We supply fire brigades and chemical plants, whose crews now walk into gas leaks with their equipment in hand.
We need an explosion-proof tracked robot chassis, driven by radio, that carries the equipment in for them.

1. Volume: 60 a year, from a sheet-metal and machining shop. It has no tools for castings, forgings or mouldings, and it welds and assembles by hand.
2. Payload at the rear, lifted in from above: 160 kg in normal work and 260 kg at most on level ground, on a base of up to 300 x 400 mm.
3. Mass ready to run, without payload: 286 kg.
4. It passes a 1.0 m doorway and fits a lift car 1.65 m deep. Height up to 1.25 m.
5. Speed at least 5 km/h. It turns on the spot fully laden, crosses a 100 mm step and climbs a 30 degree ramp unladen. State the slopes allowed with 160 and 260 kg.
6. 48 V supply and 4 kW of drive power, for 30 minutes at full power. Our chargers give 58.4 V and 20 A.
7. Ex d II T4 throughout. Hull and electronics to IP65, as it is hosed down after use.
8. It carries two gas detectors and two ultrasonic rangers, with bodies 36 mm across, facing forward and at least 800 mm above the ground. A camera needs a guarded place with four M5 threads at 28 x 64 mm.
9. Whatever stands above the body takes a 200 N push at its top.
10. A hand-held instrument, 150 x 90 mm and 3 kg, rides outside on the right.
11. A person beside or behind the robot can stop it. With a flat battery it can be freed and towed off the ramp, unladen, with shackles that have 16 mm pins.

**Design reasoning**

**What the loads come to**

I expect about 319 kg ready to run, so 579 kg with the full payload. That is 579 x 9.81 / 6 = 950 N a road wheel station on average, and by estimate 1.9 kN at the rear ones. I allow three times as much for shocks.

The ramp takes 319 x 9.81 x sin 30 = 1,565 N, plus about 270 N of rolling drag. At a sprocket pitch radius of 149 mm that is 137 N m a side. A laden turn on the spot at a friction of 0.8 needs 0.8 x 5,680 N x 0.656 m / 4 = 745 N m. Over a gauge of 754 mm this is 990 N a track, or 190 N m with 280 N of rolling drag. The turn therefore sizes the drives' peak torque.

**A weatherproof hull round flameproof cases**

The whole hull could be one flameproof enclosure. But an internal explosion of some 0.8 MPa would push on 0.55 x 1.35 m of deck with nearly 600 kN. So the hull only keeps water out, and every contact lies in a flameproof case or is potted. Battery, motors, drivers, isolator and power box are bought that way.

The control box is ours, milled from aluminium. Its wall is 27 mm thick. The O-ring lies toward the outside and leaves an unbroken flame path of 13.4 mm inside it.

The hull is one folded tub of 3 mm mild steel, 550 mm wide. Three screwed decks and a nose plate close it on foam gaskets. The 2.4 mm foam is squeezed to 1.6 mm, where the sheet meets the heads of closed-end rivet nuts, so no fitter can crush it.

**Fitting two drives between the tracks**

Each motor with brake and encoder is 222 mm long. The tub is 544 mm wide inside. Even at the full 1.0 m overall width it would be 640 mm, and two in-line units would leave 98 mm for each reducer with its adapter. That is too short for a two-stage planetary of this torque. So each motor lies lengthwise ahead of its sprocket and drives a right-angle reducer of 28:1.

The motor's 6.37 N m x 28 x 0.9 gives 161 N m rated and 322 N m peak. The reducer is good for 260 and 480. Speed is 3,000 / 28 = 107 rpm x 0.936 m = 6.0 km/h.

Track pull must not reach the reducer. At 1.5 kN of tension and peak drive the sprocket is pulled with 2 x 1.5 + 2.2 = 5.2 kN. Its shaft runs in two 6208 bearings in a turned cartridge, 40 mm apart. The outer one carries 5.2 x 87 / 40 = 11.3 kN, against a static rating of about 18 kN. The blow of a landing on the sprocket isn't in this sum yet, and has to be worked out for bearings and shaft before release. Cartridge and reducer seat on the two ground faces of one 7.5 mm doubler. It spans the wall from near the floor to just under the rim, since the sprocket is unsprung and lands on steps.

**Keeping the track tight while the wheels move**

Rigid wheels would be simpler, but a step would then lift the whole machine on one wheel. Two trailing arms and one leading arm a side, each with a coil-over damper, give every road wheel about 44 mm of rise.

Idler, approach roller and front wheel share a slider on the front arm. An idler fixed to the hull would take step impacts unsprung. A sprung one brings another trouble: the track can lift the arm and slacken itself. I put the arm's pivot midway between the track's two runs. Their levers are 219 and 222 mm, so 1.5 kN of tension turns the arm with less than 5 N m at rest.

An M12 screw pushes the slider out and two M8 clamp bolts hold it. From the fitted position there are 7 mm of take-up in the slots, and 18 mm more in a second set of holes.

The approach roller carries the outside of the track 99 mm above the ground, so the edge of a 100 mm step meets it almost from below.

**Balance and power**

Payload and drives are at the back, so the 29 kg battery goes into the nose. By estimate the centre of mass lies 212 mm ahead of the rear wheels and 304 mm up, so the empty robot sits back at atan(212 / 304) = 35 degrees. The tail's underside also rises at 35 degrees, to clear the foot of the ramp. The pack holds 60 Ah. At 95 A with both drives at rated power it lasts 38 minutes.

**What stands on top**

A two-tier housing of 1.9 mm sheet carries two box-section masts, each with one gas detector above one ranger. Between them a folded 4.8 mm guard in S355 reaches forward over the roof and shields the camera's place. A 200 N push at its top, 315 mm up, makes 63 N m and 229 MPa at the foot's screw holes. Masts and guard share one 6.35 mm doubler under the roof. The instrument's tray stands on a folded post screwed to the right bay side.

**Shaping pieces for this shop**

- Sheet and plate: laser cut, folded and welded, then powder coated. The seats of drive doublers and bolt collars are masked.
- Arms and sliders: laser-cut plates round turned bosses. Bores that carry bushes or axles are finished after welding.
- Wheels: without casting tools they are turned from aluminium blanks, as twin halves either side of the track's guide lugs. The halves also let the endless track go on.
- Sprockets: laser cut from heat-treated 19 mm 42CrMo4 plate, with the teeth milled to 13 mm.
- Tracks, dampers, bearings and all Ex units except the control box are bought.

**Cables and stopping**

The main feed runs from the battery through a 200 A fuse, an isolator on the tail and a contactor to both drivers. The drivers are bolted to the side walls, which cool them.

One stop button is on the housing's left step, one on its back, at the right, and one on the tail. Each opens two channels. One cuts the 24 V feed of contactor and brakes; the controller watches the other. A T-handle on the tail frees both brakes through Bowden cables, and two eyes beside it take the shackles. The handle has no lock, so the brakes fall in when it is let go.

The tail plate is only 3 mm thick, and alone it would need both eyes and no snatching. A rib behind it, 40 x 3 mm, runs from wall to wall and lets either eye take the whole pull. At three times 1,565 + 270 = 1,835 N it sees 141 N m / 811 mm³ = 174 MPa in S235.

**Assembly and service**

1. Weld and coat the hull, then set the rivet nuts.
2. Fit the cartridges, gear motors and sprockets.
3. Fit the electrics.
4. Build each suspension on the bench and hang it on three M14 bolts.
5. Hook on the track, add the outer wheel halves and tension.
6. Plug in and close the decks, then add housing and bay.

For a fuse or driver, the front cover comes off with 15 screws. Three plugs and three rear screws then free the housing, and the main deck follows. The gear motors are reached under the bay deck, with the housing left on.

**Check against the brief**

1. Volume and shop: met, with no casting, forging or moulding tools.
2. Payload: floor space met, with 330 mm between control box and bay front. Lifting straight in: met, as the camera guard reaches forward over the housing roof. Turned to the rear, it would overhang the bay's front by 116 mm, and only loads up to about 200 mm tall could be moved in under it. At three times 260 kg, spread over 400 mm, one deck beam sees 658 N m. The strap over it, pulled to 1 kN at eyes 218 mm from the middle, adds 1 x (218 - 100) = 118 N m. Together that is 776 N m / 3,680 mm³ = 211 MPa in S235. Ride to be tested.
3. Mass: missed. About 319 kg against 286, to be weighed. No cheap change saves 33 kg: will the buyer accept 319?
4. Size: met, at 904 wide, 1,490 long (1,515 with all track take-up used) and 1,093 mm high.
5. Speed met, at 6.0 km/h. Laden turn within peak torque, to be tested. Step to be tested. Ramp not shown yet when empty: the torque suffices, but the balance rests on an estimated centre of mass, which has to be measured, and on starts below 0.1 g; the drivers' usual 0.15 g would lift the nose there. Laden, the robot sits back at about 19 degrees with 160 kg and 14 with 260 kg. I allow 10 and 5 degrees, but starts at 0.15 g leave under 1 degree there. So the drivers ramp starts and reverse stops at 0.05 g, which leaves about 6 degrees, and 2 on the empty ramp, to be tested. Forward stops keep 0.15 g, or they would take 2.8 m from 6.0 km/h. In reverse the brakes can stop the robot at up to 0.8 g, but with 260 kg 0.25 g lifts the nose even on level ground. So the controller holds reverse to 0.5 km/h. If all of that motion went into tipping, it would lift the centre of mass 1.0 mm, and the empty robot on the ramp goes over only at 371 x (1 - cos 4.9) = 1.4 mm. With the 3 kg instrument in its tray, 410 mm behind the rear wheels, it sits back at about 34 degrees and goes over at 0.8 mm. So reverse must drop to 0.4 km/h, which gives 0.6 mm, or the instrument must come off before the ramp. This is to be tested with brake stops, also empty on the ramp.
6. Power: the charge is met by calculation, 4 kW for 38 minutes. The heat isn't shown: about 95 x 48 - 4,000 x 0.9 = 960 W turns to heat in the closed hull, so the temperatures of battery, drivers and motors have to be calculated. The charging socket suits 58.4 V and 20 A.
7. Ex d throughout: missed, as radio and rangers are encapsulated to Ex mb. Will the buyer accept Ex mb, which zone 1 allows? The rest and IP65: to be certified and tested. Housing, masts and bay only drain; what they hold is sealed by itself.
8. Sensors: met, at 922 mm or more and facing straight ahead. Turned outward to clear the guard, they would no longer face forward, so the masts stand 250 mm apart instead. That keeps the guard's shroud 30 degrees off the rangers' line. Camera: met, with the guard's upright behind it, where it hides 20 degrees either side of straight back.
9. Push: met by calculation at the guard, with 229 MPa in S355, and at the masts, with less than 30 MPa. The tray's post bends the thin bay side with 200 N x 0.338 m = 68 N m at its foot. The stress there is still to be calculated, and the post then to be tested.
10. Instrument: met, on a tray 174 x 108 mm inside. Two of its sides are open, so a strap runs over the instrument from one to the other. Notches in the tray's edges keep it in place and leave 102 mm between them.
11. Stopping: provided, to be tested. From behind, the button on the housing is a reach of 0.7 m, so a third is on the tail. Towing off the ramp: missed. Freed there, the robot would run at whoever pulls the T-handle, and its brakes could then stop it at 0.8 x cos 30 - sin 30 = 0.19 g, where 0.1 g lifts the nose. So the handle brakes when let go, and a 3 m cord, which comes with the robot, pulls it at a slant from 2 m to the side, to be tested. But a rope from above must hold the robot first, which takes eyes on the nose too, and the model has none. The nose plate comes off and the frame behind it is 3 mm sheet, so it has to be worked out how 1.6 kN gets from such eyes into the side walls without breaking the seal. Until then nobody may free the brakes on a ramp.

Weak spots:

- The rear and middle springs reach about 1,100 MPa at full stroke. Their fatigue life is open, and their maker has to confirm it for this stress.
- A worn sprocket comes off only with its pressed-on hub.
- Screw heads stand 6 mm proud in the bay, and it has no fixing pattern, so the load needs a slatted board and two straps. They come with the robot and count as payload. The straps hook into four eyes, welded to the bay deck at its beams. Pulled to 1 kN, they press the load down with 4 kN. At a friction of 0.4 that holds 0.4 x (2.55 + 4) = 2.6 kN, where 260 kg in a brake stop at 0.8 g pushes with 2.0 kN, to be tested.

The model that follows can't be released until the robot can be held on the ramp and the blow of a landing on the sprocket has been worked out.

design.py (build123d, millimetres) builds the pieces and their assembly, and ends with product, the parts list, where each made piece names the folder of its shop programs. Part 1 of 4:

FILE: design.py
"""Explosion-proof tracked robot chassis: 48 V, two 2 kW drives, sprung rubber tracks.
Sizes run x forward, y to the left and z up; the finished robot is turned to face -y."""

import math
from collections import defaultdict
from functools import cache

from build123d import *


# Stock sheet and plate; bends have an inside radius of one thickness, and more in S355
THIN, SHEET, PLATE, THICK, PAD, SLAB, HEAVY = 1.9, 3.04, 4.76, 6.35, 7.94, 12.7, 19.05
S355_BEND = 1.5
CLEAR = {3: 3.4, 4: 4.5, 5: 5.5, 6: 6.6, 8: 9, 14: 15}  # clearance holes
PITCH = {3: 0.5, 4: 0.7, 5: 0.8, 6: 1, 8: 1.25, 12: 1.75, 14: 2}  # coarse threads
CLINCH = {3: (4.2, 6.3, 1.5), 5: (6.4, 8.7, 2), 6: (8.7, 11, 4)}  # self-clinching nuts: hole, body, height
GASKET, GASKET_GAP, STOP_D = 2.4, 1.6, 13.5  # closed-cell foam: free, and squeezed down to the nuts' heads that stand in its holes
RIVET_HOLE, RIVET_HEAD, RIVET_L, RIVET_THREAD = 9, 13, 20, (7, 18)  # closed-end rivet nuts M6, with depths below the sheet's face

# Hull
HALF, FLOOR, RIM, RIM_W = 275, 150, 438, 40
TAIL, NOSE, CREASE, CHIN = -753, 600, 259, 30  # CHIN: slope of the lower nose, from upright
INNER, SOLE = HALF - SHEET, FLOOR + SHEET
BEVEL, BEVEL_Z = 35, 250  # the tail's underside rises to this height, clear of the foot of a 30 degree ramp
HEEL = (TAIL + (BEVEL_Z - SOLE) / math.tan(math.radians(BEVEL)), SOLE)
OPENING = HALF - RIM_W
DECK = RIM + GASKET_GAP + SHEET
FRAME_INSET = THIN + GASKET_GAP
FRAME_X = NOSE - FRAME_INSET
LIP = 25  # width of flanges that take screws
EDGE_Y, FOOT_Y = 262, 248  # screw rows on the rim
CROSS_Y = [EDGE_Y * k / 5 for k in (-3, -1, 1, 3)]
NOSE_Y = [EDGE_Y * k / 2 for k in (-2, -1, 0, 1, 2)]
NOSE_ROWS, CHIN_ROWS = (425, 293), (34, 110)  # heights; distances down the slope
CHIN_L = 124
SEAM, BAY_FRONT, BEAM_W, BEAM_H, BEAM_ROW = 273, -72, 60, 50, 18
BEAMS = (SEAM, BAY_FRONT, -240)
DECK_X = [SEAM + BEAM_ROW + k * 97.5 for k in range(4)]
BAY_X = [-735 + k * 161 for k in range(5)]
HOUSE_X = [SEAM - BEAM_ROW - k * 138 for k in range(3)]
TAIL_ROW = TAIL + 15
RAIL_Y, RAIL_W, RAIL_H, RAIL_X = 205, 44, 22, (80, 515)
BED = SOLE + RAIL_H
YOKE_HALF, YOKE_Z = 205, (335, 385)  # bulkhead that bridges the motors between the rear stubs
TOW_Y, TOW_Z, TOW_REACH, TOW_D, TOW_RIB = 245, 296, 24, 22, 40  # towing eyes, and the depth of the rib behind them
PANEL_Z, PANEL_Y = 335, 80  # isolator, brake release and charging socket on the tail
HOOD_X, HOOD_HALF, HOOD_H, HOOD_FOOT = (497, 575), 35, (96, 83), 18
HOOD_PATH = [(HOOD_X[1], 3), (HOOD_X[1], HOOD_H[1]), (HOOD_X[0], HOOD_H[0]), (HOOD_X[0], 3)]  # its roof falls toward the nose
HOOD_SCREWS = [(x, s * (HOOD_HALF + 11)) for x in (508, 564) for s in (-1, 1)]
VENT_X = sum(HOOD_X) / 2  # breather of the battery bay

# Housing
BACK, STEP, ROOF, TIER, BROW = -46, 677, 778, 166, 762
SILL_Z, SILL_Y, SILL_HALF, SILL_H = 457, NOSE_Y[1:-1], 150, 26  # three level screws, front and back, hold the housing to two sills on the deck
COVER_SCREWS = [*[(51 * k, 751) for k in (-3, -1, 1, 3)], *[(s * y, 664) for y in (153, EDGE_Y) for s in (-1, 1)], *[(s * EDGE_Y, z) for z in (561, SILL_Z) for s in (-1, 1)]]
SILL_SCREWS = [(y, SILL_Z) for y in SILL_Y]
BUTTONS = {"side": (60, 220, STEP), "rear": (BACK, -220, 630), "tail": (TAIL, -2 * PANEL_Y, PANEL_Z)}  # stop buttons
HATCH_W, HATCH_H, HATCH_Z = 138, 82, 664
HATCH_SCREWS = [*[(s * 62, HATCH_Z + 13.6 * (k - 2.5)) for s in (-1, 1) for k in range(6)], (0, HATCH_Z - 34), (0, HATCH_Z + 34)]
TIER_HOLES = [(50, 728), (230, 728)]
STEP_PAD = (-20, 210, 30, 70)  # x, y, length, width
MAST_X, MAST_Y, MAST_YAW, MAST_H = -8, 125, 0, 229
MAST_GLANDS = [(MAST_X, s * MAST_Y) for s in (-1, 1)]  # M20
DECK_SOCKETS = {"right mast": (0, -86), "stop": (0, -30), "left mast": (0, 86)}  # M20
DECK_CONNECTORS = {"right mast": ("Deck socket", "Plug"), "stop": ("Six-pole socket", "Six-pole plug"), "left mast": ("Deck socket", "Plug")}
MAST_W, MAST_D, MAST_WALL, MAST_R = 44.45, 25.4, 1.6, 2.5
MAST_FOOT, MAST_SCREWS = (56, 50), [(a * 21, b * 18) for a in (-1, 1) for b in (-1, 1)]
EYES, EYE_D = (180, 136), 36.5  # sensor heights in the mast, and their holes
MAST_DRAIN = 6  # height of the drain hole in its back, just above the weld
GUARD_W, GUARD_TOP, GUARD_X, GUARD_LIP = 86, 1093, (-40, 112), 45  # it reaches forward over the roof, clear of the bay
GUARD_SCREWS = [(-16, -25), (-16, 25)]
SHROUD_X, SHROUD_D, SHROUD_WALL, SHROUD_H, VISOR_R = 82, 101.6, 2.1, 107, 61
MOUNT_SCREWS = [(SHROUD_X + a * 14, b * 32) for a in (-1, 1) for b in (-1, 1)]

# Bay
BAY_TOP, BAY_LIP, BOARD_D = 555, 20, 47
LASH_X, LASH_Y = (-240, -96), 218  # lashing eyes, at the deck beams and beside a load 400 wide
RIB_Y = (-155, -35, 35, 155)
HINGE_D, HINGE_L, HINGE_PIN, HINGE_Y = 12, 60, 7, 190  # weld-on bullet hinge 12 x 60
BOARD_OPEN, LEVER_OPEN, BAIL_OPEN = 108, 110, 135
LATCH_X, LATCH_Z, LATCH_HOLES, LATCH_REACH = -722, 497, (-19, -76), 51  # toggle latch 150 x 44
CATCH_HOLE, CATCH_PITCH = 16, 27
BUFFER, BUFFER_AT, BUFFER_SQUEEZE = (10, 3), (266, 535), 0.5  # a rubber buffer behind each end of the board keeps about 200 N on its latch
LUG_X, LUG_Z, LUG_W = -471, (435, 456), 8
POST_X, POST_TOP, POST_FLANGE = (-622, -570), 733, 23
POST_SCREWS = [(x, z) for x in (-607, -585) for z in (456, 537)]
TRAY_X, TRAY_Y, TRAY_H = (-750, -570), (-406, -298), 48
STRAP_X, STRAP_W, STRAP_T, STRAP_NOTCH = -660, 25, 2.5, 3

# Running gear, as x and z; across, sizes run from the middle of the track
GAUGE, TRACK_W, TRACK_PITCH, LINKS = 754, 150, 72, 40
BELT, TREAD, CORD, GUIDE, IRON = 16, 18, 11, 22, 8  # carcass, blocks, pitch line, guide lugs, links
TEETH, SPOKES, TIP_R, TOOTH_W = 13, 9, 148, 13
WRAP_R = TEETH * TRACK_PITCH / (2 * math.pi) - CORD
ROOT_R = WRAP_R - IRON
SPROCKET_RIM, SPOKE_W, WINDOW_R = 124, 17, (57, 108)
WHEEL_R, ROLLER_R, IDLER_R = 65, 44, 88
AXLE_Z = BELT + TREAD + WHEEL_R
SPROCKET, IDLER, APPROACH, FRONT_WHEEL = (-422, 229), (568, 323), (516, 177), (406, AXLE_Z)
CARRIERS = [(-168, 410), (240, 410)]
ARM_L, ARM_EYE, ARM_UP = 168, (-136, 30), 16
ARMS = {"rear": ((-250, AXLE_Z), 29, 94.5), "middle": ((85, AXLE_Z), 25, 100)}  # wheel, slope of the arm, slope of its damper
FRONT_EYE, FRONT_SLOPE, FRONT_UP = (343, 324), 176.5, 14
FLAG_L, FLAG_ANGLES = 30, {"rear": 14, "middle": 8, "front": 172}
MOUNTS = [(-177, 245), (30, 309), (237, 245)]
FRONT_PIVOT = MOUNTS[2]  # the front arm swings about this frame bolt, midway between the track's two runs, so the loop keeps its length
TIE_PIN, TIE_SLOT = (296, 212), 19  # the pin at the frame's tip passes a slot in the front cheeks, whose ends back up the damper's stops
FRONT_WEB_X, FRONT_WEB_Z = (263, 318), 237
COLLAR_FLOOR = 5  # under the head of each frame bolt, M14 class 8.8 at 135 N m
CLAMPS, TAKE_UP, LONG_NUT = [(375, 237), (431, 204)], (-18, 7), 36  # the clamps' travel back and forward in the cheeks
SLIDER_STEP, SHIM = 18, 0.61  # once the slots are used up, the clamps move to the slider's second holes, for 25 mm of take-up in all; shims are picked to suit each slider
SLIDER_THROAT, THROAT_R = (417, 163), 25  # a wide root for the front wheel's leg, which is bent sideways in every turn
BLOCK_BOLT, TENSION_Z, ANVIL_X, BLOCK_L = (374, 271), 284, 448.5, 25.4
FRAME_GAP, CHEEK_GAP = 50, 35
SLIDER_GAP = CHEEK_GAP - 2 * (PLATE + SHIM)
FRAME_OUT, CHEEK_OUT = FRAME_GAP / 2 + PLATE, CHEEK_GAP / 2 + PLATE
STUB_D, STUB_L, CROSS_WALL = 38.1, GAUGE / 2 - FRAME_OUT - HALF, 3
PIN_D, BUSH_D, BOSS_D, BOSS_HALF = 16, 18, 26, 23.8
JOURNAL_D, FRONT_BUSH_D, FRONT_BOSS_D, FRONT_BOSS_HALF = 30, 34, 44, 22.8  # flanged bushes to ISO 3547, H7 in the boss and f7 on the sleeve
DAMPER_L, STROKE, EYE_HOLE, EYE_PLAY, BODY_SEAT, ROD_SEAT = 185, 38, 8.1, 0.2, 38, 151
HEAVY_SEAT = 20  # the rear dampers have a longer spring, which reaches up between the frame plates
FRONT_STROKE = 22  # the front dampers have a longer bump stop
WHEEL_BEARING = (15, 35, 15.9, 21.4)  # 3202: bore, outside, width, inner ring
SEAT_U, HUB_U, HUB_R, CAP_T, CAP_PCD, TUBE_D = 37, 68, 30, 4, 47, 20
AXLE_D, TUBE_BORE, CROSS_PIN = 15.875, 16, (5, 24)  # a spring pin keeps each axle from turning
WASHER_T = 2.5  # under the nut of each pivot pin
NUT_U = SEAT_U + WHEEL_BEARING[2]
SEAT_FIT, JOURNAL_FIT = 0.02, 0.015  # the rings that turn: N7 in the wheels, m5 on the drive shafts; all are also held endwise
HUB_FIT = 0.03  # H6 on p5: the sprocket's hub is pressed on
WHEELS = {"road": (WHEEL_R, 24.5, 55, 56, 3), "roller": (ROLLER_R, 30.5, 56, 39.5, 2), "idler": (IDLER_R, 24.5, 55, 74, 14)}  # radius, faces, radius and depth of the dish
WEB_U, IDLER_HOLES = 34, (54, 24)

# Drive, from the outside of the hull wall outward
MOTOR_NM, MOTOR_RPM, RATIO, EFFICIENCY = 6.37, 3000, 28, 0.9
DRIVE_BEARING = (40, 80, 18, 52)  # 6208
BEARING_W, SEAL_W, CARTRIDGE_L, SPIGOT_D, SPIGOT_L, FLANGE_T, FLANGE_PCD = (6, 46), 65.5, 75, 90, 10, 12, 112
FLANGE_R, FLANGE_RING, RING_GROOVE, BONDED_T = 68, (126, 2), (2.38, 1.6), 1  # O-ring outside the bolts; its groove's width and depth
DOUBLER_T, REDUCER_R = 7.5, 64  # cartridge and reducer seat on the two ground faces of one plate, the reducer through the wall
DOUBLER_TOP = 185  # above the shaft: the plate spans the wall from floor to rim, since the unsprung sprocket lands on steps
FLANGE_W = DOUBLER_T + FLANGE_T
SPROCKET_W = GAUGE / 2 - HALF
HUB_W, HUB_D, HUB_PCD, HUB_BOLTS, HUB_FLANGE, SLEEVE_D = (77, 127), 35, 80, 10, 12, 57
QUILL_W, QUILL_D = (-75, -5), 32
KEYS = {"hub": (45, 102, HUB_D), "quill": (56, -43, QUILL_D)}  # two each, opposite, DIN 6885 A 10 x 8: length, middle, shaft
KEY_B, KEY_H, KEY_SUNK = 10, 8, 5
INPUT_W, MOTOR_X, MOTOR_PCD = -150, 90, 145  # 130 mm servo flange; the motors lie ahead of the sprockets

# Electrics
BATTERY_X, BATTERY_HALF, BATTERY_H = (305, 520), 188, 225
BATTERY_SCREWS = (330, 495)
POWER_X, POWER_L, POWER_W, POWER_H, POWER_WALL, POWER_FLANGE, POWER_FOOT = 147.5, 137, 342, 121, 10, 14, 45  # flameproof box round the switchgear
POWER_SCREWS = [(a * (POWER_L / 2 + 6), k * 75) for a in (-1, 1) for k in (-2, -1, 0, 1, 2)] + [(0, b * (POWER_W / 2 + 6)) for b in (-1, 1)]
ENTRY_PITCH, ENTRY_ROWS, ENTRY_L = 38, (40, 85), 28
ENTRIES = {f"{side} {name}": ((k * ENTRY_PITCH, s * POWER_W / 2, ENTRY_ROWS[0]), (0, s, 0)) for side, s in (("right", -1), ("left", 1)) for k, name in enumerate(("battery", "plus", "minus"), -1)}
ENTRIES |= {name: ((-POWER_L / 2, y, ENTRY_ROWS[row]), (-1, 0, 0)) for name, y, row in (("to isolator", -67, 0), ("from isolator", 0, 1), ("control", 60, 1))}
SHELF_L, SHELF_W, SHELF_Z, SHELF_SCREWS = 112, 300, 13, [(12, -142), (12, 142), (44, 0)]
DRIVER_X, DRIVER_Z, DRIVER_HOLES = POWER_X + ENTRY_PITCH / 2, 362, [(a * 67, b * 38) for a in (-1, 1) for b in (-1, 1)]  # on the side walls, which cool them
WALL_STUDS = [(DRIVER_X + x, DRIVER_Z + z) for x, z in DRIVER_HOLES]  # flush self-clinching studs M6, sealed by the coat
GEAR = {"Fuse holder": ((-38, -92), [(0, -46), (0, 46)]), "Contactor": ((-13, 0), [(-34, 0), (34, 0)]), "Converter fuse": ((-20, 41), [(-29, 0), (29, 0)]),
        "Converter": ((-12, 83), [(-37, 0), (37, 0)]), "Minus post": ((38, 121), [(-11, -17), (11, 17)])}  # place on the shelf, screws
BOX_X, BOX_L, BOX_W, BOX_H, BOX_WALL, BOX_FLOOR, BOX_R, BOX_EDGE, LID_T = -500, 190, 278, 60, 27, 12, 10, 6, 15
BOX_Z = DECK + GASKET_GAP
CORD_D, GROOVE_INSET, GROOVE_W, GROOVE_DEEP = 2.62, 12, 3.175, 2.05  # O-ring AS568-178, outside an unbroken flame path of 13.4 to IEC 60079-1
LID_SCREWS = [(a * (BOX_L / 2 - BOX_EDGE), k * 62) for a in (-1, 1) for k in (-2, -1, 0, 1, 2)] + [(0, b * (BOX_W / 2 - BOX_EDGE)) for b in (-1, 1)]
BOX_SCREWS = [(a * (BOX_L - BOX_WALL) / 2, b * 93) for a in (-1, 1) for b in (-1, 1)]
SOCKET_X, SOCKET_Y = -48, [31 * k for k in range(-3, 4)]  # M20 x 1.5, eight threads deep
PCB_X, PCB_L, PCB_W, PCB_T, PCB_LIFT = 27, 70, 218, 1.6, 8
PCB_HOLES = [(x, y) for x in (-14, 29) for y in (-104, 0, 104)]
TERMINAL_X, TERMINALS = -27, ["right brake", "right mast", "stop", "can", "power", "left mast", "left brake"]  # one at each socket
STOP_Y = SOCKET_Y[TERMINALS.index("stop")]  # this socket has six poles
RADIO_L, RADIO_W, RADIO_H, RADIO_TAP, RADIO_RING = 100, 200, 7, 6.5, (16, 2)
RADIO_SCREWS, RADIO_LEAD = [(a * 42, b * 92) for a in (-1, 1) for b in (-1, 1)], (30, 55)


def polar(start, length, angle):
    return (start[0] + length * math.cos(math.radians(angle)), start[1] + length * math.sin(math.radians(angle)))


def swung(point, angle, origin=(0, 0)):
    return polar(polar(origin, point[0], angle), point[1], angle + 90)


def ring(d, count, start=0):
    return [polar((0, 0), d / 2, start + 360 * k / count) for k in range(count)]


def chin(down, inset=0):
    """x and z of a point so far down the lower nose, on a face that lies inset behind the nose plate's."""
    return polar((NOSE - inset, CREASE + inset * math.tan(math.radians(CHIN / 2))), down, -90 - CHIN)


PIVOTS = {k: polar(wheel, ARM_L, slope) for k, (wheel, slope, _) in ARMS.items()} | {"front": FRONT_PIVOT}
LOW_EYES = {k: swung(ARM_EYE, ARMS[k][1], PIVOTS[k]) for k in ARMS} | {"front": FRONT_EYE}
DAMPER_SLOPES = {k: ARMS[k][2] for k in ARMS} | {"front": FRONT_SLOPE}
TOP_EYES = {k: polar(LOW_EYES[k], DAMPER_L, DAMPER_SLOPES[k]) for k in PIVOTS}
PINS = PIVOTS | {"front": TIE_PIN}
FLAG_SCREWS = {k: polar(PINS[k], FLAG_L, FLAG_ANGLES[k]) for k in PINS}
TRACK_RUN = [(*SPROCKET, WRAP_R), (*ARMS["rear"][0], WHEEL_R), (*FRONT_WHEEL, WHEEL_R), (*APPROACH, ROLLER_R), (*IDLER, IDLER_R), (*CARRIERS[1], ROLLER_R), (*CARRIERS[0], ROLLER_R)]
NOSE_SCREWS = [((NOSE, y, NOSE_ROWS[0]), 0) for y in NOSE_Y] + [((NOSE, s * EDGE_Y, NOSE_ROWS[1]), 0) for s in (-1, 1)]
NOSE_SCREWS += [((chin(d)[0], y, chin(d)[1]), CHIN) for d, ys in zip(CHIN_ROWS, ((-EDGE_Y, EDGE_Y), NOSE_Y)) for y in ys]
CORNER_SCREWS = [(DECK_X[-1], s * EDGE_Y) for s in (-1, 1)]  # these cross the nose's screws, and take flat clinch nuts
FRONT_DECK_SCREWS = [(x, s * EDGE_Y) for x in DECK_X[:-1] for s in (-1, 1)] + [(x, y) for x in (DECK_X[0], DECK_X[-1]) for y in CROSS_Y]
BAY_SCREWS = [(x, s * FOOT_Y) for x in BAY_X for s in (-1, 1)]
HOUSE_SCREWS = [(x, s * FOOT_Y) for x in HOUSE_X for s in (-1, 1)]
MAIN_DECK_SCREWS = HOUSE_SCREWS + [(x, y) for x in (BAY_FRONT + BEAM_ROW, SEAM - BEAM_ROW) for y in CROSS_Y]
BAY_DECK_SCREWS = [(x, y) for x in (TAIL_ROW, BEAMS[2] - BEAM_ROW, BEAMS[2] + BEAM_ROW, BAY_FRONT - BEAM_ROW) for y in CROSS_Y]
DECK_SCREWS = FRONT_DECK_SCREWS + BAY_SCREWS + MAIN_DECK_SCREWS + BAY_DECK_SCREWS
RIM_SCREWS = [p for p in DECK_SCREWS if abs(p[1]) > OPENING]
BEAM_HOLES = [(s * BEAM_ROW, y) for s in (-1, 1) for y in CROSS_Y]
RAIL_HOLES = [*BATTERY_SCREWS, POWER_X - POWER_FOOT, POWER_X + POWER_FOOT]
FRAME_FOOT = (chin(0, FRAME_INSET)[1] - SOLE) / math.cos(math.radians(CHIN))  # down the slope to where the nose frame stands on the floor
TOE = chin(FRAME_FOOT, FRAME_INSET)
NUT_HOLE = CLINCH[6][0]
HOUSE_PATH = [(-OPENING, DECK), (-HALF, DECK), (-HALF, STEP), (-TIER, STEP), (-TIER, ROOF), (TIER, ROOF), (TIER, STEP), (HALF, STEP), (HALF, DECK), (OPENING, DECK)][::-1]
UP = (Align.CENTER, Align.CENTER, Align.MIN)
SIDE = Plane((0, 0, 0), (1, 0, 0), (0, -1, 0))  # sketches in x and z


# ---------------------------------------------------------------- sketch helpers

def heading(a, b):
    """Direction of the line that touches circles a and b (x, y, radius) and keeps them on its left; a negative radius lies on its right."""
    return math.degrees(math.atan2(b[1] - a[1], b[0] - a[0]) + math.asin((a[2] - b[2]) / math.dist(a[:2], b[:2])))


def corner(point, before, after, radius):
    """The circle that rounds a corner between two headings."""
    turn = (after - before + 180) % 360 - 180
    radius = math.copysign(radius, turn)
    return (*polar(point, radius / math.cos(math.radians(turn / 2)), before + turn / 2 + 90), radius)


def taut(circles):
    """The face inside a line drawn counter-clockwise round circles."""
    edges, count = [], len(circles)
    for k, here in enumerate(circles):
        ahead = circles[(k + 1) % count]
        before, after = heading(circles[k - 1], here), heading(here, ahead)
        if here[2]:
            turn = (after - before) % 360 if here[2] > 0 else -((before - after) % 360)
            edges.append(Edge.make_three_point_arc(*(polar(here, here[2], before + f * turn - 90) for f in (0, 0.5, 1))))
        edges.append(Edge.make_line(polar(here, here[2], after - 90), polar(ahead, ahead[2], after - 90)))
    return Face(Wire(edges))


def outline(points, radius=0):
    """A counter-clockwise outline: (x, y) is a corner, rounded by radius; (x, y, r) is a boss about that centre."""
    sharp = [p if len(p) == 3 else (*p, 0) for p in points]
    return taut([p if len(p) == 3 else corner(p, heading(sharp[k - 1], sharp[k]), heading(sharp[k], sharp[(k + 1) % len(points)]), radius) for k, p in enumerate(points)])


def oblong(x0, x1, y0, y1, radius=0):
    return outline([(x0, y0), (x1, y0), (x1, y1), (x0, y1)], radius)


def folds(path, t, inside=1):
    ways = [heading((*a, 0), (*b, 0)) for a, b in zip(path, path[1:])]
    return ways, [corner(p, a, b, (inside + 1) * t if (b - a) % 360 < 180 else inside * t) for p, a, b in zip(path[1:], ways, ways[1:])]


def folded(path, t, inside=1):
    """The section of a sheet that lies on the left of path, bent at its corners to so many thicknesses inside."""
    ways, bends = folds(path, t, inside)
    return taut([(*path[0], 0), *bends, (*path[-1], 0), (*polar(path[-1], t, ways[-1] + 90), 0), *[(x, y, t - r) for x, y, r in bends[::-1]], (*polar(path[0], t, ways[0] + 90), 0)])


def chamfered(section):
    """The points of a turned section; (r, z, c) is a corner with a chamfer of c."""
    points = []
    for k, p in enumerate(section):
        for other in (section[k - 1], section[(k + 1) % len(section)]) if len(p) == 3 else (None,):
            points.append(polar(p, p[2], heading((*p[:2], 0), (*other[:2], 0))) if other else p)
    return points


def turned(section):
    return Plane.XZ * Face(Wire.make_polygon(chamfered(section)))


def both_ends(half):
    """A section that is the same either side of z = 0, from its upper half."""
    return [*half, *[(p[0], -p[1], *p[2:]) for p in half[::-1]]]


def discs(points, d, plane=Plane.XY):
    return [plane * Pos(*p) * Face(Wire.make_circle(d / 2)) for p in points]


def hexagon(flats, z=0):
    return Pos(0, 0, z) * Face(Wire.make_polygon(ring(flats / math.cos(math.pi / 6), 6)))


def at(point, way, x=None):
    """The place of a piece whose z axis points that way."""
    return Location(Plane(point, x or ((1, 0, 0) if abs(way[0]) < 1e-6 else (0, 1, 0)), way))


def nose_holes(d, rows=NOSE_SCREWS):
    return [at(p, (math.cos(math.radians(a)), 0, -math.sin(math.radians(a)))) * Face(Wire.make_circle(d / 2)) for p, a in rows]


# ---------------------------------------------------------------- hull

def make_tub():
    rise = SHEET + 1  # the walls' sloping edges begin above the bends
    knee, heel = polar(TOE, rise / math.cos(math.radians(CHIN)), 90 - CHIN), polar(HEEL, rise / math.sin(math.radians(BEVEL)), 180 - BEVEL)
    with BuildPart() as tub:
        extrude(Plane.YZ.offset(TAIL) * folded([(-OPENING, RIM), (-HALF, RIM), (-HALF, FLOOR), (HALF, FLOOR), (HALF, RIM), (OPENING, RIM)], SHEET), FRAME_X - TAIL, dir=(1, 0, 0))
        extrude(SIDE * outline([(TOE[0] + 1, FLOOR - 1), (NOSE, FLOOR - 1), (NOSE, CREASE), chin(0, FRAME_INSET), knee, (TOE[0] + 1, knee[1])]), HALF, both=True, mode=Mode.SUBTRACT)
        extrude(SIDE * outline([(TAIL, FLOOR - 1), (heel[0], FLOOR - 1), heel, (TAIL, BEVEL_Z)]), HALF, both=True, mode=Mode.SUBTRACT)
        extrude(discs(MOUNTS, STUB_D - 2 * CROSS_WALL + 0.2, SIDE) + discs([SPROCKET], 2 * REDUCER_R + 2, SIDE) + discs(WALL_STUDS, 6, SIDE), HALF, both=True, mode=Mode.SUBTRACT)
        extrude(discs(RIM_SCREWS, RIVET_HOLE, Plane.XY.offset(RIM)) + discs(CORNER_SCREWS, NUT_HOLE, Plane.XY.offset(RIM)), -SHEET, mode=Mode.SUBTRACT)
    return tub.part


def foot_corners(foot, slope):
    """What an end plate that rises from the floor at that slope gives up to follow the tub's two bends."""
    x, z = polar((0, 0), 1, slope)
    corner_cut = oblong(INNER - SHEET, HALF, -1, SHEET / z) - Pos(INNER - SHEET, SHEET / z) * Face(Wire(Edge.make_ellipse(SHEET, SHEET / z)))
    return [Plane((foot[0], 0, foot[1]), (0, s, 0), (s * z, 0, -s * x)) * corner_cut for s in (-1, 1)]


def shoulders(x0, x1, z=RIM - 2 * SHEET - 1):
    """What an end plate or a beam gives up, from z on, to pass under the rim."""
    return [Plane.XY.offset(z) * oblong(x0, x1, *sorted((s * OPENING, s * HALF))) for s in (-1, 1)]


def ears(x):
    """The corners of an end plate that stay flat and close up to the rim; the weld fills the bend relief beside them."""
    inside, low = OPENING + 1.5, RIM - 3 * SHEET
    ear = outline([(inside, low), (INNER, low), (INNER - SHEET, RIM - 2 * SHEET, SHEET), (inside, RIM - SHEET)])
    return [Plane.YZ.offset(x) * face for face in (ear, ear.mirror(Plane.YZ))]


def make_tail_plate():
    with BuildPart() as plate:
        extrude(SIDE * folded([(TAIL + LIP, RIM), (TAIL, RIM), (TAIL, BEVEL_Z), HEEL], SHEET), INNER, both=True)
        extrude(foot_corners(HEEL, 180 - BEVEL), 2 * SHEET, both=True, mode=Mode.SUBTRACT)
        extrude(shoulders(TAIL - 1, TAIL + LIP + 1), 10, mode=Mode.SUBTRACT)
        extrude(ears(TAIL), SHEET, dir=(1, 0, 0))
        extrude(discs([(TAIL_ROW, y) for y in CROSS_Y], RIVET_HOLE, Plane.XY.offset(RIM)), -SHEET, mode=Mode.SUBTRACT)
        for d, places in ((22.3, [0, BUTTONS["tail"][1]]), (30.5, [-PANEL_Y, PANEL_Y])):  # 22 and 30 mm panel holes
            extrude(discs([(y, PANEL_Z) for y in places], d, Plane.YZ.offset(TAIL)), SHEET, mode=Mode.SUBTRACT)
    return plate.part


def make_tow_rib():  # backs both tow eyes, from wall to wall
    with BuildPart() as rib:
        extrude(oblong(0, TOW_RIB, -INNER, INNER), SHEET / 2, both=True)
    return rib.part


def make_lashing_eye():
    with BuildPart() as eye:
        extrude(outline([(-20, 0), (20, 0), (0, 20, 13)]), THICK / 2, both=True)
        extrude(discs([(0, 20)], 14), THICK, both=True, mode=Mode.SUBTRACT)
    return eye.part


def make_tow_eye():
    with BuildPart() as eye:
        extrude(outline([(0, -38), (0, 38), (-TOW_REACH, 0, TOW_D)]), SLAB / 2, both=True)
        extrude(discs([(-TOW_REACH, 0)], TOW_D), SLAB, both=True, mode=Mode.SUBTRACT)
    return eye.part


def nose_window(inset, t):
    """One cut, its ends square to each face, that opens the nose frame or its gasket."""
    wide, low = INNER - LIP, chin(CHIN_ROWS[1] - 15, inset)
    return SIDE.offset(-wide) * outline([polar(low, 1, -CHIN), (NOSE + 1, CREASE), (NOSE + 1, NOSE_ROWS[0] - 15), (NOSE - 20, NOSE_ROWS[0] - 15), polar(low, 10 + t, 180 - CHIN)]), 2 * wide


def make_nose_frame():  # stands on the floor, and is seal-welded to floor, walls and rim
    with BuildPart() as frame:
        extrude(SIDE * folded([TOE, chin(0, FRAME_INSET), (FRAME_X, RIM), (FRAME_X - LIP, RIM)], SHEET), INNER, both=True)
        extrude(foot_corners(TOE, 90 - CHIN), 2 * SHEET, both=True, mode=Mode.SUBTRACT)
        extrude(shoulders(FRAME_X - LIP - 1, NOSE), 10, mode=Mode.SUBTRACT)
        extrude(ears(FRAME_X - SHEET), SHEET, dir=(1, 0, 0))
        extrude(*nose_window(FRAME_INSET, SHEET), dir=(0, -1, 0), mode=Mode.SUBTRACT)
        extrude(nose_holes(RIVET_HOLE), -8, mode=Mode.SUBTRACT)
        extrude(discs([(DECK_X[-1], y) for y in CROSS_Y], RIVET_HOLE, Plane.XY.offset(RIM)), -SHEET, mode=Mode.SUBTRACT)
    return frame.part


def make_nose_gasket():  # cut flat; it takes the nose's angle when fitted
    inset = FRAME_INSET - GASKET
    with BuildPart() as gasket:
        extrude(SIDE * folded([chin(CHIN_L - 3, inset), chin(0, inset), (NOSE - inset, RIM - 3)], GASKET), HALF, both=True)
        extrude(*nose_window(inset, GASKET), dir=(0, -1, 0), mode=Mode.SUBTRACT)
        extrude(nose_holes(STOP_D), -8, mode=Mode.SUBTRACT)
    return gasket.part


def make_nose_plate():
    with BuildPart() as plate:
        extrude(SIDE * folded([chin(CHIN_L), chin(0), (NOSE, RIM + 1)], THIN), HALF, both=True)
        extrude(nose_holes(CLEAR[6]), -THIN, mode=Mode.SUBTRACT)
    return plate.part


def make_deck_beam():
    with BuildPart() as beam:
        extrude(SIDE * folded([(BEAM_W / 2, -BEAM_H), (BEAM_W / 2, 0), (-BEAM_W / 2, 0), (-BEAM_W / 2, -BEAM_H)], SHEET), INNER, both=True)
        extrude(shoulders(-BEAM_W, BEAM_W, -3 * SHEET), 10, mode=Mode.SUBTRACT)
        extrude(discs(BEAM_HOLES, RIVET_HOLE), -SHEET, mode=Mode.SUBTRACT)
    return beam.part


def make_floor_rail():
    with BuildPart() as rail:
        extrude(Plane.YZ.offset(RAIL_X[0]) * folded([(RAIL_W / 2, -RAIL_H), (RAIL_W / 2, 0), (-RAIL_W / 2, 0), (-RAIL_W / 2, -RAIL_H)], SHEET), RAIL_X[1] - RAIL_X[0], dir=(1, 0, 0))
        extrude(discs([(x, 0) for x in RAIL_HOLES], NUT_HOLE), -SHEET, mode=Mode.SUBTRACT)
    return rail.part


def doubler(t):
    with BuildPart() as plate:
        extrude(outline([(-110, -72), (110, -72), (70, DOUBLER_TOP), (-70, DOUBLER_TOP)], 10), t / 2, both=True)
        extrude(discs([(0, 0)], SPIGOT_D + 0.4) + discs(ring(FLANGE_PCD, 6), CLEAR[8]), t, both=True, mode=Mode.SUBTRACT)
    return plate.part


def make_drive_doubler():
    return doubler(DOUBLER_T)


def make_cross_tube():
    with BuildPart() as tube:
        Cylinder(STUB_D / 2, 2 * INNER)
        Hole(STUB_D / 2 - CROSS_WALL)
    return tube.part


SPIGOT_R = STUB_D / 2 - CROSS_WALL - 0.1
STUB = [(0, -20), (SPIGOT_R, -20, 1), (SPIGOT_R, 0), (STUB_D / 2, 0, 0.3), (STUB_D / 2, STUB_L, 1), (0, STUB_L)]
STUB_TAP = 32


def tapped(points, d, depth, plane):
    """Blind tapped holes into the part that is being built, below plane."""
    return [plane * Pos(*p) * Solid.revolve(turned([(0, 0), (d / 2, 0), (d / 2, -depth), ((d - PITCH[d]) / 2, -depth), ((d - PITCH[d]) / 2, -depth - 3 * PITCH[d]), (0, -depth - 3 * PITCH[d])]), 360, Axis.Z) for p in points]


def make_hull_stub():
    with BuildPart() as stub:
        revolve(turned(STUB), Axis.Z)
        add(tapped([(0, 0)], 14, STUB_TAP, Plane.XY.offset(STUB_L)), mode=Mode.SUBTRACT)
    return stub.part


def make_yoke():
    z, end = MOUNTS[0][1], HALF + STUB[0][1]
    with BuildPart() as yoke:
        extrude(outline([(SHEET - INNER, SOLE + SHEET, SHEET), (INNER - SHEET, SOLE + SHEET, SHEET), (INNER, YOKE_Z[1]), (-INNER, YOKE_Z[1])]), THICK / 2, both=True)
        notches = [oblong(*sorted((s * end, s * HALF)), z - SPIGOT_R - 0.1, z + SPIGOT_R + 0.1) for s in (-1, 1)]
        extrude([oblong(-YOKE_HALF, YOKE_HALF, 0, YOKE_Z[0], 25), *notches], THICK, both=True, mode=Mode.SUBTRACT)
    return yoke.part


def make_deck_gasket():
    ends = [TAIL + LIP, *sorted(x + s * BEAM_W / 2 for x in BEAMS for s in (-1, 1)), FRAME_X - LIP]
    with BuildPart() as gasket:
        extrude(oblong(TAIL, FRAME_X, -HALF, HALF), GASKET)
        extrude([oblong(x0, x1, -OPENING, OPENING, 10) for x0, x1 in zip(ends[::2], ends[1::2])], GASKET, mode=Mode.SUBTRACT)
        extrude(discs(DECK_SCREWS + CORNER_SCREWS, STOP_D), GASKET, mode=Mode.SUBTRACT)
    return gasket.part


def make_front_deck():
    with BuildPart() as deck:
        extrude(oblong(SEAM + 0.5, NOSE, -HALF, HALF, 2), SHEET)
        extrude(discs(FRONT_DECK_SCREWS + CORNER_SCREWS, CLEAR[6]) + discs(HOOD_SCREWS, CLINCH[5][0]) + discs([(VENT_X, 0)], 12.3), SHEET, mode=Mode.SUBTRACT)
    return deck.part


def make_main_deck():  # comes off for the fuses and both drivers
    with BuildPart() as deck:
        extrude(oblong(BAY_FRONT + 0.5, SEAM, -HALF, HALF, 2), SHEET)
        extrude(discs(MAIN_DECK_SCREWS, CLEAR[6]) + discs(DECK_SOCKETS.values(), 20.3), SHEET, mode=Mode.SUBTRACT)
    return deck.part


def make_sill():
    with BuildPart() as sill:
        extrude(outline([(-SILL_HALF, DECK), (SILL_HALF, DECK), (SILL_HALF - 3, DECK + SILL_H - 3, 3), (3 - SILL_HALF, DECK + SILL_H - 3, 3)]), THICK)
        extrude(discs(SILL_SCREWS, 6), THICK, mode=Mode.SUBTRACT)
    return sill.part


def make_bay_deck():  # comes off for the gear motors, with the housing left on
    with BuildPart() as deck:
        extrude(oblong(TAIL, BAY_FRONT, -HALF, HALF, 2), SHEET)
        extrude(oblong(BOX_X + SOCKET_X - 16, BOX_X + SOCKET_X + 16, SOCKET_Y[0] - 16, SOCKET_Y[-1] + 16, 10), SHEET, mode=Mode.SUBTRACT)  # for the control box's sockets
        extrude(discs(BAY_SCREWS + BAY_DECK_SCREWS, CLEAR[6]) + discs([(BOX_X + x, y) for x, y in BOX_SCREWS], CLEAR[5]), SHEET, mode=Mode.SUBTRACT)
    return deck.part


def make_hood_side():
    half = (HOOD_X[1] - HOOD_X[0]) / 2 - THIN
    under = [(x - VENT_X, z, THIN) for x, z, _ in folds(HOOD_PATH, THIN)[1]]
    with BuildPart() as side:
        extrude(Plane.YZ * folded([(0, HOOD_H[0]), (0, 0), (HOOD_FOOT, 0)], THIN), half, both=True)
        extrude(SIDE * outline([(-half, 0), (half, 0), *under]), HOOD_FOOT, both=True, mode=Mode.INTERSECT)
        extrude(discs([(x - VENT_X, y - HOOD_HALF + THIN) for x, y in HOOD_SCREWS if y > 0], CLEAR[5]), THIN, mode=Mode.SUBTRACT)
    return side.part


def make_hood_side_right():
    with BuildPart() as side:
        add(mirror(make_hood_side(), Plane.XZ, mode=Mode.PRIVATE))
    return side.part


def make_hood():
    with BuildPart() as hood:
        extrude(SIDE * folded(HOOD_PATH, THIN), HOOD_HALF, both=True)
    return hood.part


# ---------------------------------------------------------------- housing, masts and guard

def on_roof(points, s):
    """Points of a mast's foot, as they lie on the roof."""
    return [swung(p, s * MAST_YAW, (MAST_X, s * MAST_Y)) for p in points]


def make_housing_shell():
    with BuildPart() as shell:
        extrude(Plane.YZ.offset(BACK) * folded(HOUSE_PATH, THIN), SEAM - THIN - BACK, dir=(1, 0, 0))
        extrude(discs(HOUSE_SCREWS, 11.5, Plane.XY.offset(DECK)), THIN, mode=Mode.SUBTRACT)  # the heads of the deck's screws are its pilots
        extrude(discs([BUTTONS["side"][:2]], 22.3, Plane.XY.offset(STEP)), -THIN, mode=Mode.SUBTRACT)
        extrude(discs(TIER_HOLES, 6.2, SIDE), HALF, both=True, mode=Mode.SUBTRACT)
        roof = Plane.XY.offset(ROOF)
        for s in (-1, 1):
            extrude(discs(on_roof(MAST_SCREWS, s), CLEAR[5], roof), -THIN, mode=Mode.SUBTRACT)
        extrude(discs(GUARD_SCREWS, CLEAR[6], roof) + discs(MOUNT_SCREWS, CLEAR[5], roof) + discs(MAST_GLANDS, 20.3, roof), -THIN, mode=Mode.SUBTRACT)
    return shell.part


def make_roof_doubler():  # carries guard and masts
    with BuildPart() as plate:
        extrude(oblong(BACK + THIN, 32, 2 * THIN - TIER, TIER - 2 * THIN, 2), THICK)
        extrude(discs(on_roof(MAST_SCREWS, -1) + on_roof(MAST_SCREWS, 1), CLEAR[5]) + discs(MAST_GLANDS, 36) + discs(GUARD_SCREWS, 6), THICK, mode=Mode.SUBTRACT)
    return plate.part


def housing_inside():
    return taut([(y, z, r - THIN) for y, z, r in folds(HOUSE_PATH, THIN)[1]])


def make_housing_back():
    with BuildPart() as wall:
        extrude(housing_inside(), THIN)
        extrude(discs(SILL_SCREWS, CLEAR[6]) + discs([BUTTONS["rear"][1:]], 22.3), THIN, mode=Mode.SUBTRACT)
    return wall.part


def make_housing_frame():
    wide, tier, low = HALF - LIP, TIER - LIP, DECK + LIP + 2
    with BuildPart() as frame:
        extrude(housing_inside(), SHEET)
        extrude(outline([(-wide, low), (wide, low), (wide, STEP - LIP), (tier, STEP - LIP), (tier, BROW - LIP), (-tier, BROW - LIP), (-tier, STEP - LIP), (-wide, STEP - LIP)], 6), SHEET, mode=Mode.SUBTRACT)
        extrude(discs(COVER_SCREWS, NUT_HOLE) + discs(SILL_SCREWS, CLEAR[6]), SHEET, mode=Mode.SUBTRACT)
    return frame.part


def make_brow():
    with BuildPart() as strip:
        extrude(oblong(-TIER, TIER, BROW + 0.5, ROOF, 1), THIN)
        extrude(discs([(-22, 770)], 3), THIN, mode=Mode.SUBTRACT)
    return strip.part


def make_front_cover():
    with BuildPart() as cover:
        extrude(outline([(-HALF, DECK + 2), (HALF, DECK + 2), (HALF, STEP), (TIER, STEP), (TIER, BROW - 0.5), (-TIER, BROW - 0.5), (-TIER, STEP), (-HALF, STEP)], 1.5), THIN)
        extrude(oblong(14 - HATCH_W / 2, HATCH_W / 2 - 14, HATCH_Z - HATCH_H / 2 + 14, HATCH_Z + HATCH_H / 2 - 14, 5), THIN, mode=Mode.SUBTRACT)
        extrude(discs(COVER_SCREWS + SILL_SCREWS, CLEAR[6]) + discs(HATCH_SCREWS, CLINCH[3][0]), THIN, mode=Mode.SUBTRACT)
    return cover.part


def make_hatch():
    with BuildPart() as hatch:
        extrude(oblong(-HATCH_W / 2, HATCH_W / 2, HATCH_Z - HATCH_H / 2, HATCH_Z + HATCH_H / 2, 6), PLATE)
        extrude(discs(HATCH_SCREWS, CLEAR[3]), PLATE, mode=Mode.SUBTRACT)
    return hatch.part


def make_step_pad():
    with BuildPart() as pad:
        extrude(oblong(-STEP_PAD[2] / 2, STEP_PAD[2] / 2, -STEP_PAD[3] / 2, STEP_PAD[3] / 2, 3), PLATE)
    return pad.part


def mast_section(inset=0):
    return oblong(inset - MAST_D / 2, MAST_D / 2 - inset, inset - MAST_W / 2, MAST_W / 2 - inset, MAST_R - inset)


def make_mast():
    with BuildPart() as mast:
        extrude(mast_section(), MAST_H)
        extrude(mast_section(MAST_WALL), MAST_H, mode=Mode.SUBTRACT)
        extrude(discs([(0, z) for z in EYES], EYE_D, Plane.YZ), MAST_D, mode=Mode.SUBTRACT)
        extrude(discs([(0, z) for z in (*EYES, MAST_DRAIN)], CLEAR[5], Plane.YZ), -MAST_D, mode=Mode.SUBTRACT)
    return mast.part


def make_mast_cap():
    with BuildPart() as cap:
        extrude(mast_section(), THIN)
    return cap.part


def make_mast_foot():
    with BuildPart() as foot:
        extrude(oblong(-MAST_FOOT[0] / 2, MAST_FOOT[0] / 2, -MAST_FOOT[1] / 2, MAST_FOOT[1] / 2, 4), PAD)
        extrude(discs(MAST_SCREWS, 5) + discs([(0, 0)], 20), PAD, mode=Mode.SUBTRACT)  # M20 x 1.5 for the gland
    return foot.part


def make_guard():
    with BuildPart() as guard:
        extrude(SIDE * folded([(SHROUD_X, GUARD_TOP), (GUARD_X[0], GUARD_TOP), (GUARD_X[0], ROOF), (GUARD_X[1], ROOF), (GUARD_X[1], ROOF + GUARD_LIP)], PLATE, S355_BEND), GUARD_W / 2, both=True)
        fillet([e for e in guard.edges().filter_by(Axis.X) if abs(e.center().Z - ROOF - GUARD_LIP) < 0.1], 6)
        extrude(discs([(SHROUD_X, 0)], 2 * VISOR_R, Plane.XY.offset(GUARD_TOP)), -PLATE)
        extrude(discs(GUARD_SCREWS, CLEAR[6], Plane.XY.offset(ROOF)) + discs(MOUNT_SCREWS, 5, Plane.XY.offset(ROOF)), PLATE, mode=Mode.SUBTRACT)
    return guard.part


def make_shroud():
    with BuildPart() as shroud:
        Cylinder(SHROUD_D / 2, SHROUD_H, align=UP)
        Hole(SHROUD_D / 2 - SHROUD_WALL)
    return shroud.part


# ---------------------------------------------------------------- bay

def make_bay_side_left():
    with BuildPart() as side:
        extrude(Plane.YZ.offset(TAIL) * folded([(OPENING, DECK), (HALF, DECK), (HALF, BAY_TOP), (HALF - BAY_LIP, BAY_TOP)], SHEET), BAY_FRONT - TAIL, dir=(1, 0, 0))
        extrude(discs([(x, FOOT_Y) for x in BAY_X], CLEAR[6], Plane.XY.offset(DECK)), SHEET, mode=Mode.SUBTRACT)
        extrude(discs([(LATCH_X - x, LATCH_Z) for x in LATCH_HOLES], NUT_HOLE, SIDE.offset(-HALF)), SHEET, mode=Mode.SUBTRACT)
    return side.part


def make_bay_side_right():
    with BuildPart() as side:
        add(mirror(make_bay_side_left(), Plane.XZ, mode=Mode.PRIVATE))
        extrude(discs(POST_SCREWS, NUT_HOLE, SIDE.offset(HALF)), -SHEET, mode=Mode.SUBTRACT)
    return side.part


def make_bay_end():
    with BuildPart() as end:
        extrude(outline([(OPENING, DECK + SHEET), (INNER - SHEET, DECK + 2 * SHEET, SHEET), (INNER - SHEET, BAY_TOP - 2 * SHEET, SHEET), (HALF - BAY_LIP, BAY_TOP - SHEET)]), SHEET / 2, both=True)
    return end.part


def make_side_lug():  # sets the bay side flush with the hull
    with BuildPart() as lug:
        extrude(oblong(-LUG_W / 2, LUG_W / 2, *LUG_Z, 2), SHEET / 2, both=True)
    return lug.part


def make_tailboard():
    with BuildPart() as board:
        extrude(SIDE * folded([(TAIL, BAY_TOP), (TAIL - BOARD_D, BAY_TOP), (TAIL - BOARD_D, RIM), (TAIL, RIM)], THIN), HALF, both=True)
    return board.part


def rib_outline():
    back = TAIL - BOARD_D + 2 * THIN
    return outline([(TAIL, RIM + THIN), (TAIL, BAY_TOP - THIN), (back, BAY_TOP - 2 * THIN, THIN), (back, RIM + 2 * THIN, THIN)])


def make_tailboard_rib():
    with BuildPart() as rib:
        extrude(rib_outline(), THIN / 2, both=True)
    return rib.part


def make_tailboard_end():
    with BuildPart() as end:
        extrude(rib_outline(), SLAB / 2, both=True)
        extrude(discs([(LATCH_X - LATCH_REACH - CATCH_HOLE, LATCH_Z + s * CATCH_PITCH / 2) for s in (-1, 1)], 6), SLAB, both=True, mode=Mode.SUBTRACT)
    return end.part


def make_post():
    low, wide, flare = DECK + 1, -HALF - POST_FLANGE, -HALF - 70
    with BuildPart() as post:
        extrude(Plane.XY.offset(low) * folded([(POST_X[1], -HALF), (POST_X[0], -HALF), (POST_X[0], wide)], SHEET, S355_BEND), POST_TOP - low, dir=(0, 0, 1))
        extrude(Plane.YZ.offset(POST_X[0]) * outline([(wide, POST_TOP - 22), (wide, POST_TOP), (flare, POST_TOP), (flare, POST_TOP - 5)]), SHEET)  # gusset under the tray
        extrude(discs(POST_SCREWS, CLEAR[6], SIDE.offset(HALF)), SHEET, mode=Mode.SUBTRACT)
    return post.part

def make_tray():
    with BuildPart() as tray:
        extrude(SIDE.offset(-TRAY_Y[1]) * folded([(TRAY_X[0], POST_TOP + TRAY_H), (TRAY_X[0], POST_TOP), (TRAY_X[1], POST_TOP), (TRAY_X[1], POST_TOP + TRAY_H)], SHEET, S355_BEND), TRAY_Y[1] - TRAY_Y[0], dir=(0, -1, 0))
        fillet(tray.edges().filter_by(Axis.X).group_by(Axis.Z)[-1], 7)
        extrude(Plane.XY.offset(POST_TOP) * oblong(POST_X[0] - 8, POST_X[1] - 8, TRAY_Y[1], -HALF), SHEET)  # tongue on the post
        notch = STRAP_W / 2  # the soft strap fits snugly
        extrude([Plane.XY.offset(POST_TOP) * oblong(STRAP_X - notch, STRAP_X + notch, y - STRAP_NOTCH, y + STRAP_NOTCH) for y in TRAY_Y], SHEET, mode=Mode.SUBTRACT)
    return tray.part


# ---------------------------------------------------------------- suspension

FRAME_OUTLINE = [(*TOP_EYES["rear"], 17), (-207, 220), (*PIVOTS["rear"], 21), (15, 212), (110, 212), (*PIVOTS["middle"], 21), (330, 193), (330, 226), (165, 363), (*CARRIERS[1], 22), (150, 403), (-20, 403), (-70, 411), (*CARRIERS[0], 22), (-120, 375), (-70, 338), (-228, 338)]
FRAME_WINDOWS = [
    [(-218, 308), (-187, 274), (-168, 274), (-145, 308)],
    [(-150, 263), (-150, 233), (-110, 209), (-100, 209), (-100, 307), (-120, 307)],
    [(-66, 210), (-32, 222), (-53, 308), (-66, 308)],
    [(-1, 245), (29, 245), (16, 284), (5, 307), (-20, 307)],
    [(73, 244), (133, 244), (124, 302), (63, 302)],
    [(174, 222), (213, 199), (213, 270), (167, 314), (154, 314)],
]
FRAME_ARC = ((81, 312), 40, 50, 80, 10)  # centre, radius, start, sweep, width


def make_frame_plate():
    with BuildPart() as plate:
        extrude(outline(FRAME_OUTLINE, 10), PLATE / 2, both=True)
        extrude([outline(w, 4) for w in FRAME_WINDOWS], PLATE, both=True, mode=Mode.SUBTRACT)
        with BuildSketch():
            SlotArc(Edge.make_three_point_arc(*(polar(FRAME_ARC[0], FRAME_ARC[1], FRAME_ARC[2] + f * FRAME_ARC[3]) for f in (0, 0.5, 1))), FRAME_ARC[4])
        extrude(amount=PLATE, both=True, mode=Mode.SUBTRACT)
        holes = discs(MOUNTS + CARRIERS, TUBE_D + 0.3) + discs(PINS.values(), PIN_D) + discs(TOP_EYES.values(), 8.4) + discs(FLAG_SCREWS.values(), 6)
        extrude(holes, PLATE, both=True, mode=Mode.SUBTRACT)
    return plate.part


def make_arm_cheek():
    with BuildPart() as cheek:
        extrude(outline([(-ARM_L, 0, 23), (0, 0, 21), (*ARM_EYE, 13)]), PLATE / 2, both=True)
        extrude(discs([(0, 0)], BOSS_D + 0.3) + discs([(-ARM_L, 0)], TUBE_D + 0.3) + discs([ARM_EYE], 8.4), PLATE, both=True, mode=Mode.SUBTRACT)
    return cheek.part


def make_arm_web():  # makes an H section of the two cheeks
    with BuildPart() as web:
        extrude(oblong(14 - ARM_L, -17, -CHEEK_GAP / 2, CHEEK_GAP / 2), PLATE / 2, both=True)
    return web.part


def make_front_cheek():
    reach, slope = math.dist(FRONT_PIVOT, TIE_PIN), heading((*FRONT_PIVOT, 0), (*TIE_PIN, 0))
    slot = [polar(FRONT_PIVOT, reach, slope - f * FRONT_UP) for f in (0, 0.5, 1)]
    with BuildPart() as cheek:
        extrude(outline([(*FRONT_PIVOT, 30), (*slot[-1], 20), (324, 191), (350, 180), (432, 176), (448, 197), (444, 230), (*FRONT_EYE, 15), (296, 248)], 8), PLATE / 2, both=True)
        with BuildSketch():
            SlotArc(Edge.make_three_point_arc(*slot), TIE_SLOT)
        extrude(amount=PLATE, both=True, mode=Mode.SUBTRACT)
        extrude(discs([FRONT_PIVOT], FRONT_BOSS_D + 0.3) + discs([FRONT_EYE], 8.4) + discs([BLOCK_BOLT], CLEAR[8]), PLATE, both=True, mode=Mode.SUBTRACT)
        extrude([outline([(x + TAKE_UP[0] + 0.2, z, 4.2), (x + TAKE_UP[1] - 0.2, z, 4.2)]) for x, z in CLAMPS], PLATE, both=True, mode=Mode.SUBTRACT)  # the slots end the clamps' travel
    return cheek.part


def make_front_web():  # ties the two cheeks between boss and slider
    with BuildPart() as web:
        extrude(oblong(*FRONT_WEB_X, -CHEEK_GAP / 2, CHEEK_GAP / 2), PLATE / 2, both=True)
    return web.part


def make_slider_plate():
    with BuildPart() as plate:
        shape = [*[(x - SLIDER_STEP, z, 15) for x, z in CLAMPS], (*SLIDER_THROAT, -THROAT_R), (*FRONT_WHEEL, 19), (*APPROACH, 19), (556, 215), (*IDLER, 24), (ANVIL_X, TENSION_Z + 22), (ANVIL_X, CLAMPS[0][1] + 15)]
        extrude(outline(shape, 6), PLATE / 2, both=True)
        clamps = discs([(x - back, z) for x, z in CLAMPS for back in (0, SLIDER_STEP)], 8.4)
        extrude(discs([IDLER, APPROACH, FRONT_WHEEL], TUBE_D + 0.3) + clamps, PLATE, both=True, mode=Mode.SUBTRACT)
    return plate.part


def make_clamp_shim():
    with BuildPart() as shim:
        extrude(outline([(*p, 13) for p in CLAMPS]), SHIM / 2, both=True)
        extrude(discs(CLAMPS, 8.4), SHIM, both=True, mode=Mode.SUBTRACT)
    return shim.part


def make_anvil():
    with BuildPart() as anvil:
        extrude(oblong(-SLIDER_GAP / 2, SLIDER_GAP / 2, -16, 16, 1), SLAB)
    return anvil.part


BLOCK_Z = (-11, TENSION_Z - BLOCK_BOLT[1] + 12)


def make_tension_block():
    with BuildPart() as block:
        extrude(oblong(-BLOCK_L / 2, BLOCK_L / 2, *BLOCK_Z), CHEEK_GAP / 2, both=True)
        Hole(4)
        extrude(discs([(TENSION_Z - BLOCK_BOLT[1], 0)], 12, Plane.YZ), BLOCK_L, both=True, mode=Mode.SUBTRACT)
    return block.part


def make_pin_flag():
    with BuildPart() as flag:
        extrude(outline([(0, 0, 14), (FLAG_L, 0, 8)]), SHEET)
        extrude(discs([(0, 0)], 12.2) + discs([(FLAG_L, 0)], CLEAR[6]), SHEET, mode=Mode.SUBTRACT)
    return flag.part


def axle_tube(gap):
    return both_ends([(12.25, gap / 2, 0.3), (TUBE_D / 2, gap / 2), (TUBE_D / 2, SEAT_U, 0.3), (TUBE_BORE / 2, SEAT_U, 0.3)])


def frame_tube(radius):
    return both_ends([(radius, FRAME_GAP / 2, 0.5), (TUBE_D / 2, FRAME_GAP / 2), (TUBE_D / 2, FRAME_OUT - 0.76, 0.5), (CLEAR[14] / 2, FRAME_OUT - 0.76, 0.5)])


def front_boss(bore):
    return both_ends([(24.5, CHEEK_GAP / 2, 0.3), (FRONT_BOSS_D / 2, CHEEK_GAP / 2), (FRONT_BOSS_D / 2, FRONT_BOSS_HALF, 0.3), (FRONT_BUSH_D / 2 + 2, FRONT_BOSS_HALF),
                      (bore / 2, FRONT_BOSS_HALF - 2 - (FRONT_BUSH_D - bore) / 2)])


def wheel_section(kind):
    radius, inside, outside, dish, _ = WHEELS[kind]
    seat = (WHEEL_BEARING[1] - SEAT_FIT) / 2
    back = [(dish, WEB_U), (dish, inside, 0.5)] if inside < WEB_U else []
    return [(14.5, WEB_U), *back, (radius, inside, 1.5), (radius, outside, 1.5), (HUB_R, outside), (HUB_R, HUB_U, 0.5), (seat + 0.25, HUB_U, 0.5), (seat + 0.25, NUT_U + 1), (seat, NUT_U + 0.3), (seat, SEAT_U), (14.5, SEAT_U)]


PIN_R, PIN_END = PIN_D / 2 - 0.02, -FRAME_OUT - 20
AXLE_END, AXLE_SEAT, RELIEF = HUB_U + 0.5, NUT_U - 0.9, (9.4, 3)  # relief: diameter, width
SECTIONS = {
    "pivot pin": [(0, PIN_END), (6, PIN_END, 1.2), (6, -FRAME_OUT), (PIN_R, -FRAME_OUT, 0.5), (PIN_R, FRAME_OUT), (6, FRAME_OUT), (6, FRAME_OUT + SHEET, 0.5), (0, FRAME_OUT + SHEET)],
    "pivot boss": both_ends([(15.5, CHEEK_GAP / 2, 0.3), (BOSS_D / 2, CHEEK_GAP / 2), (BOSS_D / 2, BOSS_HALF, 0.3), (BUSH_D / 2, BOSS_HALF, 0.8)]),
    "arm tube": axle_tube(CHEEK_GAP),
    "slider tube": axle_tube(SLIDER_GAP),
    "roller tube": axle_tube(FRAME_GAP),
    "frame spacer": frame_tube(14),
    "pivot sleeve": frame_tube(JOURNAL_D / 2 - 0.015),
    "front boss": front_boss(FRONT_BUSH_D),
    "clamp spacer": both_ends([(9, SLIDER_GAP / 2, 0.3), (4.2, SLIDER_GAP / 2)]),
    "bolt collar": [(CLEAR[14] / 2, 0), (18.5, 0, 0.3), (18.5, 11, 2), (11.5, 11, 0.3), (11.5, COLLAR_FLOOR), (CLEAR[14] / 2, COLLAR_FLOOR)],
    "axle": both_ends([(AXLE_D / 2, SEAT_U - 1), (7.5, SEAT_U - 1), (7.5, AXLE_SEAT, 0.5), (6, AXLE_SEAT), (6, AXLE_END, 1.2), (0, AXLE_END)]),
    "hub cap": [(14.5, NUT_U), (17.65, NUT_U, 0.5), (17.65, HUB_U), (HUB_R, HUB_U), (HUB_R, HUB_U + CAP_T, 0.8), (0, HUB_U + CAP_T), (0, HUB_U + 1.5), (14.5, HUB_U + 1.5)],
}


def turned_piece(name):
    with BuildPart() as piece:
        revolve(turned(SECTIONS[name]), Axis.Z)
    return piece.part


def make_pivot_pin():  # flag and nut tie the two frame plates together
    with BuildPart() as pin:
        revolve(turned(SECTIONS["pivot pin"]), Axis.Z)
        revolve(band(RELIEF[0] / 2, 7, -FRAME_OUT - RELIEF[1], -FRAME_OUT), Axis.Z, mode=Mode.SUBTRACT)
    return pin.part


def pinned_tube(name):
    with BuildPart() as tube:
        revolve(turned(SECTIONS[name]), Axis.Z)
        extrude(discs([(0, 0)], CROSS_PIN[0], SIDE), TUBE_D, both=True, mode=Mode.SUBTRACT)
    return tube.part


def make_pivot_boss():
    return turned_piece("pivot boss")


def make_front_boss():
    return turned_piece("front boss")


def make_pivot_sleeve():  # the front arm's journal, clamped between the frame plates like a spacer
    return turned_piece("pivot sleeve")


def make_arm_tube():
    return pinned_tube("arm tube")


def make_slider_tube():
    return pinned_tube("slider tube")


def make_roller_tube():
    return pinned_tube("roller tube")
